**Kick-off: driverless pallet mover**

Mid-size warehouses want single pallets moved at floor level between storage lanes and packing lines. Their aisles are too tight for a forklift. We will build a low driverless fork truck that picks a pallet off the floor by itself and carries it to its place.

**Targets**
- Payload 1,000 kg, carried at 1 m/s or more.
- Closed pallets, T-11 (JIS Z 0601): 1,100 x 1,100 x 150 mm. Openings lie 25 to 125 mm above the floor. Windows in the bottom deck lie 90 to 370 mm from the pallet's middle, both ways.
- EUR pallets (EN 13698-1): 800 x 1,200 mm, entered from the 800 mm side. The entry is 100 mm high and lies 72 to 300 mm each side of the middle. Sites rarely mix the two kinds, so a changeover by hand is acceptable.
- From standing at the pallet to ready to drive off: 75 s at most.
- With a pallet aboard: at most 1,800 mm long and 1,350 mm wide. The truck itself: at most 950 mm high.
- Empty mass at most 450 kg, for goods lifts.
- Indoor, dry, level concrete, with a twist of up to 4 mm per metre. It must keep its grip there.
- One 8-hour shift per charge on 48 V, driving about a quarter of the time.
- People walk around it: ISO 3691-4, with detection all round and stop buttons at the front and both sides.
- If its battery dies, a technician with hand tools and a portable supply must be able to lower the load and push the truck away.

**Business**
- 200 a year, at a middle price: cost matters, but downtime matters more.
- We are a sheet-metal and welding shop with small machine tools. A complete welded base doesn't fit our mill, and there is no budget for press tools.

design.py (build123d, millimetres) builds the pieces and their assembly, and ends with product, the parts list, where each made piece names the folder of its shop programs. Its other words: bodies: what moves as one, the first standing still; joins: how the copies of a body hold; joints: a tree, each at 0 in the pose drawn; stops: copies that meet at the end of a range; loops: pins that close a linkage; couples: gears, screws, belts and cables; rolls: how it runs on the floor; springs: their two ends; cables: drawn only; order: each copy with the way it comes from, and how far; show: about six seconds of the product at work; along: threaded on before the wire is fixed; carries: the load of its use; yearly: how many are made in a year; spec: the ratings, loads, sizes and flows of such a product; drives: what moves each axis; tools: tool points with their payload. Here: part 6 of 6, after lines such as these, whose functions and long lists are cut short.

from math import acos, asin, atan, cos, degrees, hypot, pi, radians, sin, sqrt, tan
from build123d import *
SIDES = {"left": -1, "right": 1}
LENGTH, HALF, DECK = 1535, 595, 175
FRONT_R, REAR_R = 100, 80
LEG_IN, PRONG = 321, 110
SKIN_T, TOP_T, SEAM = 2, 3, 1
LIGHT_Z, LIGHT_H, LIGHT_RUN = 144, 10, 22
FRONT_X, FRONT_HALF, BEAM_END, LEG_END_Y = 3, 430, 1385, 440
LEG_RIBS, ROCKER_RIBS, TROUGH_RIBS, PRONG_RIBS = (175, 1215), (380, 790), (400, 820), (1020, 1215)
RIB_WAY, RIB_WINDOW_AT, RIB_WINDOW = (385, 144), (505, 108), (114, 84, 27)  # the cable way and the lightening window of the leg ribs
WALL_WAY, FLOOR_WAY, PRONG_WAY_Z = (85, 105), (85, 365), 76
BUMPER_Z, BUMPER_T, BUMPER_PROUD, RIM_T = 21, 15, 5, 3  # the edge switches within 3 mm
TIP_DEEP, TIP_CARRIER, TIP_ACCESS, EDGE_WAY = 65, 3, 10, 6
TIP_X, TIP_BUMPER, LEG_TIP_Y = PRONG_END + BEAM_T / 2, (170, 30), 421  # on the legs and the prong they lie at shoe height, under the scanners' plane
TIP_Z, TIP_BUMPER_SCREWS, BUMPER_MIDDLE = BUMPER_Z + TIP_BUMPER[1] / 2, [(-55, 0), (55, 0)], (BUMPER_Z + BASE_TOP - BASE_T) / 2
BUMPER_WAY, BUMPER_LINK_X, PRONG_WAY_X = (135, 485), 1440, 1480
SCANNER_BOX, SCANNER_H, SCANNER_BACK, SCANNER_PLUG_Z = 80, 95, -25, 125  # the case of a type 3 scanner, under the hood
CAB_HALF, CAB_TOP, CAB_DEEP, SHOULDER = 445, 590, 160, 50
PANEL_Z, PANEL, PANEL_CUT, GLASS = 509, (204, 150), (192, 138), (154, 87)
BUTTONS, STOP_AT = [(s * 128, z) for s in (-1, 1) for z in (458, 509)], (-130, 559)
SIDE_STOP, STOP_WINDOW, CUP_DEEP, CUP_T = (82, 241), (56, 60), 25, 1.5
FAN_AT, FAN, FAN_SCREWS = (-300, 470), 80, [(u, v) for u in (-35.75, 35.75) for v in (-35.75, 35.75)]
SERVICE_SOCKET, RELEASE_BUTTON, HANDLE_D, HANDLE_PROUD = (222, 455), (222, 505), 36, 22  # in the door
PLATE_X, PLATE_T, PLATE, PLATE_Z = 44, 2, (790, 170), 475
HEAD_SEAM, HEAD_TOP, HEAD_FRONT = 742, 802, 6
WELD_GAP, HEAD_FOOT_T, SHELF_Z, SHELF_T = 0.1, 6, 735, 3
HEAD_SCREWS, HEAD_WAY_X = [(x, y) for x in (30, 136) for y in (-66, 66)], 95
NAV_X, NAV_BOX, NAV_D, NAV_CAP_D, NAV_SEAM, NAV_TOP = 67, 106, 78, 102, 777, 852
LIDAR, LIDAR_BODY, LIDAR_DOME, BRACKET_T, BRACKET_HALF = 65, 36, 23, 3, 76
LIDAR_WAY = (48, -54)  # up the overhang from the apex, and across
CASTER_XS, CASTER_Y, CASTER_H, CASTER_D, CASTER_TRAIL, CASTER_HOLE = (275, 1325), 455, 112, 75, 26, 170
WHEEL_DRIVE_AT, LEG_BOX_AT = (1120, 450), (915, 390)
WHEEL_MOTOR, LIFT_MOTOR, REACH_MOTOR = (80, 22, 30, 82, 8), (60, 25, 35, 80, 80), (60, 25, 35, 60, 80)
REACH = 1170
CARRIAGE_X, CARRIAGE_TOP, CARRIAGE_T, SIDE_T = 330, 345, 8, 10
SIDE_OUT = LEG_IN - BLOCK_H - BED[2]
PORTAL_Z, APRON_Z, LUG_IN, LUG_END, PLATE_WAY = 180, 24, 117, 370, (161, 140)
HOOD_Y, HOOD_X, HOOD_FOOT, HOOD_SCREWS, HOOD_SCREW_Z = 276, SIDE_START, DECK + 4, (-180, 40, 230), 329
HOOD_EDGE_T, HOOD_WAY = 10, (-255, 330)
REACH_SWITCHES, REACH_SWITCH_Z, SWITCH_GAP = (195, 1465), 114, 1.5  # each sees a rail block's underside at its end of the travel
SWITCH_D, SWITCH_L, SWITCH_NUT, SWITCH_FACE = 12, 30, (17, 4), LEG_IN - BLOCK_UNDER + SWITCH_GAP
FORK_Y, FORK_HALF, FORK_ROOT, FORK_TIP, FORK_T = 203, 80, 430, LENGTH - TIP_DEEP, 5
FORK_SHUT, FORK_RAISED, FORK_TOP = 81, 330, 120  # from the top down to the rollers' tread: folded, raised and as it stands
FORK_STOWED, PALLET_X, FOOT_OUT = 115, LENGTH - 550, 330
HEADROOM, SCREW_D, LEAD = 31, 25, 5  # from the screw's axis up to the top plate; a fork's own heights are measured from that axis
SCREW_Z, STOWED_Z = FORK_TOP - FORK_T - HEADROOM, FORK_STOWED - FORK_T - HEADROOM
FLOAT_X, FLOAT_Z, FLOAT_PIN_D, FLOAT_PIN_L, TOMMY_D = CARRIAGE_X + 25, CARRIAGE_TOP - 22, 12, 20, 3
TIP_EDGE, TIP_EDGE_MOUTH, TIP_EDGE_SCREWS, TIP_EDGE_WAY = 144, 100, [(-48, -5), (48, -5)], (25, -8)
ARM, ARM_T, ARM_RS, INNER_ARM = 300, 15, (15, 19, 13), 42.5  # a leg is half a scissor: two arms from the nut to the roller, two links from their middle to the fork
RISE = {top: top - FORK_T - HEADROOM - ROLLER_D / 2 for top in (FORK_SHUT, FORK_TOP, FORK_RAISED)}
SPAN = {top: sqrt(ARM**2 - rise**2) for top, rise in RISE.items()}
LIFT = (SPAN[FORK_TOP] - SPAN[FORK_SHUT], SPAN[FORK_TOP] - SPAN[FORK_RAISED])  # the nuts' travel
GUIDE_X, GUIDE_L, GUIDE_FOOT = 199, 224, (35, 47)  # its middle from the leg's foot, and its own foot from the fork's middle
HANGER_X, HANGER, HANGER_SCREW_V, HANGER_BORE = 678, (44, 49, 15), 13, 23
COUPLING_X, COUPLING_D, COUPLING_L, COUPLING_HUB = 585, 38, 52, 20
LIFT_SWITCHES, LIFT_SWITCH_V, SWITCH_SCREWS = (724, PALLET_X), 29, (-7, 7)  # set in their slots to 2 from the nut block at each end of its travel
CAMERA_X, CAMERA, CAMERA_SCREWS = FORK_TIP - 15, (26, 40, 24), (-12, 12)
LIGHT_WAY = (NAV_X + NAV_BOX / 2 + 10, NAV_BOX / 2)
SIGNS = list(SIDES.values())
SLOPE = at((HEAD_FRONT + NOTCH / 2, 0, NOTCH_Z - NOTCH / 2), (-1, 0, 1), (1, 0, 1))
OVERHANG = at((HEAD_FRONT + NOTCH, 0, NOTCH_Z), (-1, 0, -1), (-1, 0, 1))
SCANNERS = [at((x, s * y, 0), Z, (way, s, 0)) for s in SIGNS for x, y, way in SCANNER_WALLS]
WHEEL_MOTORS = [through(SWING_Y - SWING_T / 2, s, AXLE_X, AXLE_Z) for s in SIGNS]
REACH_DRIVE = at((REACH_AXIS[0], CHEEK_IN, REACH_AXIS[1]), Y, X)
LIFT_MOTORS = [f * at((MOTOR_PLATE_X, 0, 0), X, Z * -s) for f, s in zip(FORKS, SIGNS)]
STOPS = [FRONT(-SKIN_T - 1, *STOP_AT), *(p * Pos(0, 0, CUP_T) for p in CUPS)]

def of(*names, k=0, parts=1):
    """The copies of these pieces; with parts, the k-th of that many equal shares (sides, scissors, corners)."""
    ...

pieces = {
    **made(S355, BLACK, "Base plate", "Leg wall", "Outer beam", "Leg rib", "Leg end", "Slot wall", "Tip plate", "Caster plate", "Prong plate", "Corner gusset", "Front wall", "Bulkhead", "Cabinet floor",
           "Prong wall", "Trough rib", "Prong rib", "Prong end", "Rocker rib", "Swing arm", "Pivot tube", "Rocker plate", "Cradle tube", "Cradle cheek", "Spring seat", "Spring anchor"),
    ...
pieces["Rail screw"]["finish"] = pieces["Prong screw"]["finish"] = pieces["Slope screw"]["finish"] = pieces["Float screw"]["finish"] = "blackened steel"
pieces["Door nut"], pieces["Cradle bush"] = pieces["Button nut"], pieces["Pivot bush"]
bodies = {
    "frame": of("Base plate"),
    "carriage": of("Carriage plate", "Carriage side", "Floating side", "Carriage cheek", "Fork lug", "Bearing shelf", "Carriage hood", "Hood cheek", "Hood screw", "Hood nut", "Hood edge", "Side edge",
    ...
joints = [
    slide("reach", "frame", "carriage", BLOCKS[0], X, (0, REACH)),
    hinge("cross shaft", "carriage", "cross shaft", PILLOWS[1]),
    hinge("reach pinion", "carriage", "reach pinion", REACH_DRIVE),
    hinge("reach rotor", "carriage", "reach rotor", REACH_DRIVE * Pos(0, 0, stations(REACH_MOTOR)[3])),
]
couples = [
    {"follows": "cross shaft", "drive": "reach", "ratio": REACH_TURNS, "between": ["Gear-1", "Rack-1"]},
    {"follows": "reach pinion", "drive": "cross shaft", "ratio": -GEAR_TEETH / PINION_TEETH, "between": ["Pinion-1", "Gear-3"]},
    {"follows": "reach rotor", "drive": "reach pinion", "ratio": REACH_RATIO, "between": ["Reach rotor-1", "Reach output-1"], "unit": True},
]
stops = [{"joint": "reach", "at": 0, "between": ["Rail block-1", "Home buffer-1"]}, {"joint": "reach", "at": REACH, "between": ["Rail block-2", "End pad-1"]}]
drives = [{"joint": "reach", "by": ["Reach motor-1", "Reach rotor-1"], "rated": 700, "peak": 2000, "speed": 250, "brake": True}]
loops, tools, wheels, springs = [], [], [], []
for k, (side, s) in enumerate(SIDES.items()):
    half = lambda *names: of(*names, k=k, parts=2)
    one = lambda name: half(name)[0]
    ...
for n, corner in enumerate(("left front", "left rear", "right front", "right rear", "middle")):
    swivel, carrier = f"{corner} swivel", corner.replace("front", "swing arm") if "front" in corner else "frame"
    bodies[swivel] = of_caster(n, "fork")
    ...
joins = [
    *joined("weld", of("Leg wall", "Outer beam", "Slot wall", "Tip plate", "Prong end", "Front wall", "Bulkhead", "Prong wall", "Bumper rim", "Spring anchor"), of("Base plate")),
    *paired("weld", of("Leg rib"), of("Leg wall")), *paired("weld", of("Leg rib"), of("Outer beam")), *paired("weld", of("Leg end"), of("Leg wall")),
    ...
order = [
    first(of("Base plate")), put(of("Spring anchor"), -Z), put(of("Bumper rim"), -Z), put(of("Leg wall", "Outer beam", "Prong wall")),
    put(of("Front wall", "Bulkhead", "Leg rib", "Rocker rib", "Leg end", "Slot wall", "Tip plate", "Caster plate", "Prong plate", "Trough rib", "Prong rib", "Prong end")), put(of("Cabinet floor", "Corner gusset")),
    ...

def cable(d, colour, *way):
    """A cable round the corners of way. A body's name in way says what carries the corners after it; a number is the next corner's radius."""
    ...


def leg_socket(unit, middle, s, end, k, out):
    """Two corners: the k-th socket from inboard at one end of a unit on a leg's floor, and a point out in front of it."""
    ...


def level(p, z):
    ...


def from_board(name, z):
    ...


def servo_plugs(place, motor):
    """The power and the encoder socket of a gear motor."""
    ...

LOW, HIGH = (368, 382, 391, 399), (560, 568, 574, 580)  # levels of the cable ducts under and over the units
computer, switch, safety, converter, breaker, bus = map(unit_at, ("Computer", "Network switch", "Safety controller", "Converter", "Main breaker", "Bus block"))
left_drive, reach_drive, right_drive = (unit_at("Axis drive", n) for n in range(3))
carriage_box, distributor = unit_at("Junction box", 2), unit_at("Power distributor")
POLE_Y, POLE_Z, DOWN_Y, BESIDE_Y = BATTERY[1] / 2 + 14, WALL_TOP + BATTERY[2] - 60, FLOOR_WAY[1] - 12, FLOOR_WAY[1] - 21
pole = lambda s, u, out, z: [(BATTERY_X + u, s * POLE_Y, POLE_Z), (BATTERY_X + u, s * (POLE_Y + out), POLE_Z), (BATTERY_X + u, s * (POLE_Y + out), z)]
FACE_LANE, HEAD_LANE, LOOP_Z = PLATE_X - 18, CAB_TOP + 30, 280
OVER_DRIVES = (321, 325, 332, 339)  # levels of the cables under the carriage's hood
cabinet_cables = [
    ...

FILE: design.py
    cable(3, "yellow", *safety(1, 1, LOW[0] - 2), *((WALL_WAY[0] + 19, y, z) for y, z in ((-BESIDE_Y, LOW[0] - 2), (-BESIDE_Y, PRONG_WAY_Z + 12), (0, PRONG_WAY_Z + 12))),
          (CAB_DEEP + 20, 0, PRONG_WAY_Z + 12), *((x, y, PRONG_WAY_Z) for x, y in ((TROUGH_RIBS[0] - 20, 28), (PRONG_RIBS[1] + 15, 28), (CASTER_XS[1] - 70, PRONG - 18),
                                                                                   (CASTER_XS[1] + 70, PRONG - 18), (PRONG_WAY_X, 0))), (PRONG_WAY_X, 0, BUMPER_MIDDLE), (TIP_X, 0, BUMPER_MIDDLE)),
    cable(3, "red", *((x, *p) for p, xs in ((SERVICE_SOCKET, 1), (RELEASE_BUTTON, -1)) for x in (CAB_DEEP - 34, CAB_DEEP - 46)[::xs])),
    cable(4, "green", *switch(0, 2, HIGH[0]), *computer(3, 0, HIGH[0])[::-1]),
    cable(4, "green", *switch(1, 0, LOW[3]), *safety(0, 1, LOW[3])[::-1]),
    cable(4, "green", *switch(0, 1, LOW[1] + 5), (18, -60, LOW[1] + 5), (18, -60, PANEL_Z - PANEL_CUT[1] / 2 + 0.75)),
    cable(4, "violet", *computer(3, 0, LOW[2]), *from_board("computer", LOW[2])[::-1]),
    cable(4, "violet", *pole(-1, -10, 18, LOW[3] + 5), *from_board("battery", LOW[3] + 5)[::-1]),
    cable(3, "black", *from_board("fan", HIGH[1]), (CAB_DEEP - 20, FAN_AT[0] + 28, HIGH[1]), (CAB_DEEP - 20, FAN_AT[0] + 28, FAN_AT[1] + FAN / 2)),
    *(cable(3, "grey", *from_board(f"button {n}", top), (PLATE_X + 6, y + s * out, top), (FACE_LANE, y + s * out, top), (FACE_LANE, y + s * out, z), (FACE_LANE, y + s * 10, z))
      for n, ((y, z), s, out, top) in enumerate(zip(BUTTONS, (-1, -1, 1, 1), (32, 24) * 2, (HIGH[3] + 4, HIGH[3]) * 2), 1)),
    # Head
    cable(4, "green", *switch(1, 1, HIGH[1] - 4), (HEAD_WAY_X, 0, HIGH[1] - 4), (HEAD_WAY_X, 0, SHELF_Z)),
    cable(4, "black", *switch(1, 2, HIGH[0]), (HEAD_WAY_X - 10, -16, HIGH[0]), (HEAD_WAY_X - 10, -16, HEAD_LANE + 50), (OVERHANG * Pos(*LIDAR_WAY, -24)).position,
          *((SLOPE * Pos(0, y, BRACKET_T + z)).position for y, z in ((LIDAR_WAY[1], LIDAR_WAY[0] - BRACKET_T), (LIDAR_WAY[1], 14), (-LIDAR / 2 - 6, 14)))),
    cable(3, "black", *from_board("head light", HIGH[2]), (HEAD_WAY_X + 10, 16, HIGH[2]), (HEAD_WAY_X + 10, 16, HEAD_LANE),
          *((x, LIGHT_WAY[1] + 1.8, z) for x, z in ((LIGHT_WAY[0], SHELF_Z - 30), (LIGHT_WAY[0], SHELF_Z + 12), (HEAD_FRONT + 7.7, SHELF_Z + 12)))),
]

def leg_cables(side, k):
    s, arm, run = SIDES[side], f"{side} swing arm", RIB_WAY[1]
    p = lambda x, y, z: Vector(x, s * y, z)
    box = lambda end, n, out: leg_socket("Junction box", LEG_BOX_AT, s, end, n, out)
    drive = lambda n, out: leg_socket("Wheel drive", WHEEL_DRIVE_AT, s, -1, n, out)[::-1]
    up = lambda corners, z: [*corners, level(corners[-1], z)]
    lane = lambda way, n, out, y, z, end: [*box(way, n, out), p(box(way, n, out)[1].X, y, z), p(end, y, z)]
    scanner = lambda n: [(SCANNERS[n] * Pos(SCANNER_BACK - out, 0, SCANNER_PLUG_Z)).position for out in (24, 4)]
    power, encoder = servo_plugs(WHEEL_MOTORS[k], WHEEL_MOTOR)
    feed = bus(1, 0, 0)[:1] if k else [*bus(0, 0, LOW[0]), p(bus(0, 0, 0)[0].X - 12, DOWN_Y, LOW[0])]
    light_y, ahead, corner = HALF - SKIN_T - 2.5, WHEEL_DRIVE_AT[0] - 112, LEG_RIBS[0] - 25
    rim, override = HALF + BUMPER_PROUD - BUMPER_T, leg_socket("Wheel drive", WHEEL_DRIVE_AT, s, 1, 0, 11)
    release = Vector(CAB_DEEP - 28 + 2 * s, RELEASE_BUTTON[0], RELEASE_BUTTON[1] + 10)
    to_switch = [*lane(1, 0, 14, 392, run + 10, REACH_SWITCHES[1] - 90), p(REACH_SWITCHES[1], 363, run)] if k else lane(1, 0, 14, 363, run + 10, REACH_SWITCHES[0])
    return [
        cable(8, "orange", *feed, level(feed[-1], run - 4), p(ahead, DOWN_Y, run - 4), *drive(0, 34)),
        cable(8, "grey", *safety(3 * k, 0, LOW[2] - 2), p(FLOOR_WAY[0] + 34, 372, LOW[2] - 2), p(FLOOR_WAY[0] + 34, 372, run), *up(box(-1, 0, 32), run)[::-1]),
        cable(4, "yellow", *safety(k, 2, LOW[0] + 8), p(SIDE_STOP[0] + 12, 300, LOW[0] + 8), p(SIDE_STOP[0], 366, LOW[0] + 8), p(SIDE_STOP[0], 366, SIDE_STOP[1]), (STOPS[k + 1] * Pos(0, 0, -38)).position),
        cable(5, "green", *lane(-1, 2, 22, 410, run + 2, corner - 30), *scanner(2 * k)),
        cable(3, "black", *lane(-1, 3, 14, 418, LIGHT_Z, corner + 8), p(corner + 8, light_y, LIGHT_Z), p(FRONT_R + LIGHT_RUN + 4, light_y, LIGHT_Z)),
        cable(3, "yellow", *lane(-1, 1, 14, 383, run - 8, BUMPER_WAY[0]), p(*BUMPER_WAY, run - 8),
              *(p(BUMPER_WAY[0], y, BUMPER_MIDDLE) for y in (BUMPER_WAY[1], rim))),
        cable(3, "yellow", *(p(x, y, BUMPER_MIDDLE) for x, y in ((BUMPER_LINK_X, rim), (BUMPER_LINK_X, LEG_TIP_Y), (TIP_X, LEG_TIP_Y)))),
        cable(3, "red", release, level(release, HIGH[0]), p(release.X, 386, HIGH[0]), p(FLOOR_WAY[0] + 36, 386, run - 16),
              *(p(x, 412, run - 9) for x in (corner + 10, ROCKER_RIBS[1] + 10)), p(ahead, 412, run - 30), *up(override, run - 30)[::-1]),
        cable(3, "black", *to_switch, p(REACH_SWITCHES[k], 363, REACH_SWITCH_Z), p(REACH_SWITCHES[k], SWITCH_FACE + SWITCH_L, REACH_SWITCH_Z)),
        cable(6, "violet", *box(1, 1, 22), *drive(1, 20)),
        cable(5, "green", *lane(1, 2, 18, 376, run + 2, CASTER_XS[1] - 40), p(BEAM_END + 10, CASTER_Y, run + 2), *scanner(2 * k + 1)),
        cable(3, "black", *lane(1, 3, 26, 384, run + 8, CASTER_XS[1] - 50), p(BEAM_END + 15, light_y - 30, run + 8), p(BEAM_END + 28, light_y, LIGHT_Z), p(LENGTH - REAR_R - LIGHT_RUN - 4, light_y, LIGHT_Z)),
        cable(9, "orange", arm, power, level(power, run + 8), "frame", Vector(ahead, power.Y, run + 8), *drive(3, 34)),
        cable(5, "green", arm, encoder, level(encoder, run + 8), "frame", p(ROCKER_RIBS[1] - 30, 358, run + 8), p(ahead + 14, 358, run + 8), *drive(2, 20)),
    ]


def fork_cables(side, k):
    s, fork, lane, inboard = SIDES[side], f"{side} fork", HEADROOM - 7, PLATE_WAY[0] - FORK_Y
    p = lambda x, v, z: Vector(x, s * (FORK_Y + v), SCREW_Z + z)  # v runs outboard
    power, encoder = servo_plugs(LIFT_MOTORS[k], LIFT_MOTOR)
    drive, rise, beside = right_drive if k else left_drive, FLOAT_X + 23, HEADROOM - 4

    def loop(x, v, z, du, dz):
        """Up beside the motor, over it in a standing loop that rolls as the fork rises, and down to the carriage's grommet."""
        radius = (v - inboard - du) / 2
        return [p(x, v, z), radius, level(p(x, v, 0), LOOP_Z + radius), radius, level(p(x, inboard + du, 0), LOOP_Z + radius), "carriage", level(p(x, inboard + du, 0), PLATE_WAY[1] + dz)]

    def ending(way, ahead, plug):
        """On through the grommet, up in front of the plate and across to a socket."""
        turn = Vector(CARRIAGE_X - ahead, way[-1].Y, way[-1].Z)
        return [*way, turn, level(turn, plug[1].Z), *plug[::-1]]

    return [
        cable(7, "orange", fork, power, p(power.X, 60.2, 0), *ending(loop(rise - 8, 60.2, 0, -4, -3), 27, drive(1, 0, 186))),
        cable(5, "green", fork, encoder, *ending(loop(encoder.X, 52.6, 0, -4, 5), 20, drive(2, 0, 196))),
        cable(3, "black", fork, *(p(x, s * LIFT_SWITCH_V, beside) for x in (LIFT_SWITCHES[0] - 15, HANGER_X - 10)), p(COUPLING_X + 15, 56, beside),
              *ending(loop(rise, 56, beside, 1.5, 0), 13, drive(3, 0, 204))),
        cable(3, "black", fork, *(p(x, s * v, beside) for x, vs in zip(LIFT_SWITCHES, (1, -1)) for v in (LIFT_SWITCH_V + 6, GUIDE_FOOT[1] + 5)[::vs])),
        cable(4, "green", fork, p(CAMERA_X - CAMERA[0] / 2, 0, lane), p(CAMERA_X - 35, 0, lane), p(CAMERA_X - 85, 60, lane), *ending(loop(rise, 60, lane, 5.2, 0), 54, carriage_box(3 - 2 * k, 0, 198))),
        cable(3, "yellow", fork, *(p(x, *TIP_EDGE_WAY) for x in (FORK_TIP, FORK_TIP - 30)), p(FORK_TIP - 70, 64, lane),
              *ending(loop(rise, 64, lane, 9, 0), 42, carriage_box(2 - 2 * k, 0, 203))),
    ]


reach_power, reach_encoder = servo_plugs(REACH_DRIVE, REACH_MOTOR)
carriage_cables = [
    *(cable(6, "orange", "carriage", *distributor(i, j, z), *drive(2, 0, z)[::-1])
      for (i, j), drive, z in zip(((1, 0), (0, 1), (1, 1)), (left_drive, reach_drive, right_drive), OVER_DRIVES[1:])),
    *(cable(5, "violet", "carriage", *source(0, 0, OVER_DRIVES[0]), *drive(3, 0, OVER_DRIVES[0])[::-1])
      for source, drive in ((carriage_box, left_drive), (left_drive, reach_drive), (reach_drive, right_drive))),
    cable(6, "orange", "carriage", reach_power, level(reach_power, 188), *reach_drive(2, 0, 188)[::-1]),
    cable(5, "green", "carriage", reach_encoder, level(reach_encoder, 190), *reach_drive(3, 0, 190)[::-1]),
    cable(3, "yellow", "carriage", (HOOD_X, *HOOD_WAY), *carriage_box(3, 0, HOOD_WAY[1])[::-1]),
    *(cable(3, "yellow", "carriage", *((HOOD_X - HOOD_EDGE_T / 2, s * (SIDE_OUT - SIDE_T - inboard), HOOD_FOOT - under) for inboard, under in ((0, 14), (14, 14), (14, 0)))) for s in SIGNS),
]

# Rails
#   48 V, 80 A: battery (BMS, 100 A fuse) > main breaker > contactor 1 > contactor 2 > fused bus block, on 16 mm2 cores; the charge socket feeds the battery's charge port, 20 A, dead until the BMS opens it.
#   48 V, 25 A fuse (60 A for a second) each, 2 x 2.5 mm2: bus block > left wheel drive, right wheel drive.
#   48 V, 40 A fuse, 4 x 2.5 mm2 in pairs: bus block > drag chain > power distributor (60 A). Both lifts draw 20 A (28 at their limit); the reach draws 6, and never with them.
#   48 V, 15 A fuse each, 2 x 1.5 mm2: power distributor > left lift drive, reach drive, right lift drive (10 A a lift, 14 at its limit).
#   24 V, 10 A: main breaker's fused tap > converter > safety controller, computer, network switch and IO board; by the grey and violet cables on to the logic and the brakes of all five drives.
#   24 V, 3 A, from outside: service socket > release button > a red cable to each wheel drive's override input, which feeds the brake's coil (0.6 A) through a diode.
# Motors: each drive has an orange cable to its motor (three phases and the 24 V brake output) and a green one to its encoder.
# Drives take CAN and safe torque off from the safety controller: grey trunk > leg box > violet cable; on the carriage, grey flat cable > carriage box > violet cables from drive to drive.
# Stop buttons (front, left, right; yellow) > two-channel inputs of the safety controller, which drops both contactor coils and all five safe-torque-off inputs.
# Leg boxes (24 V and two-channel safety signals on the grey trunk): two corner scanners, two corner lights, the bumper with the tip's cushion in series, and one reach switch each. The prong's cushion has a cable of its own.
# Carriage box (24 V and signals only): the forks' tip edges, the hood's mat with the side edges in series (on to the grey flat cable) and the cameras (on to the green one). Each lift drive reads its two switches.
# Network switch (24 V on its ports): computer, safety controller, touch panel, navigation scanner, lidar and carriage box.
# With the battery dead it can be pushed while the release button is held, which needs neither the 48 V bus nor a controller; the reach and both lifts have hand levers.
# IO board (CAN to the computer and the battery): three push buttons, the start lamp, the head light, the fan and the buzzer; it passes the power button on to the battery's on-off input.
cables = [*cabinet_cables, *carriage_cables, *(c for k, side in enumerate(SIDES) for c in (*leg_cables(side, k), *fork_cables(side, k)))]


def forks_at(top):
    """Both forks with their tops at this height, standing on their legs; stowed, they hang with their legs folded."""
    travel = LIFT[0] if top == FORK_STOWED else SPAN[FORK_TOP] - sqrt(ARM**2 - (RISE[FORK_TOP] + top - FORK_TOP) ** 2)
    return {f"{side} {joint}": value for side in SIDES for joint, value in (("lift", travel), ("float", top - FORK_TOP))}


STROKE = [FORK_TOP + (FORK_RAISED - FORK_TOP) * (n / 10) ** 1.2 for n in range(11)]

product = {
    "name": "Autonomous pallet mover with slide-out forks, 1,000 kg",
    "yearly": 200,
    "pieces": pieces, "bodies": bodies, "joins": joins, "joints": joints, "stops": stops, "loops": loops, "couples": couples, "springs": springs,
    "drives": drives, "tools": tools, "cables": cables, "order": order,
    "rolls": {"along": [1, 0, 0], "wheels": wheels},
    "carries": [{"on": of("Leg top", "Prong cover"), "newtons": 9810}, {"on": of("Fork top"), "newtons": 9810}],
    # It runs the stowed forks out into a pallet, raises it on their legs, drives in under it, sets it down, folds the legs and carries it off.
    # A closed pallet keeps the forks: they lie on its bottom boards until their legs raise it again.
    "show": [
        {"move": forks_at(FORK_STOWED), "seconds": 0.4},
        {"move": {"reach": REACH}, "seconds": 1.3},
        *({"move": forks_at(top), "seconds": 0.13, "steady": True} for top in STROKE),
        {"move": {"reach": 0, "roll": REACH}, "seconds": 1.5},
        *({"move": forks_at(top), "seconds": 0.11, "steady": True} for top in (*STROKE[-2::-1], FORK_STOWED)),
        {"move": {"roll": 0}, "seconds": 1.3},
    ],
    "spec": {"size": [TIP_X + TIP_DEEP + BUMPER_PROUD, 2 * (HALF + BUMPER_PROUD), NAV_TOP], "grams": 345000, "volts": 48, "run_hours": 8},
}
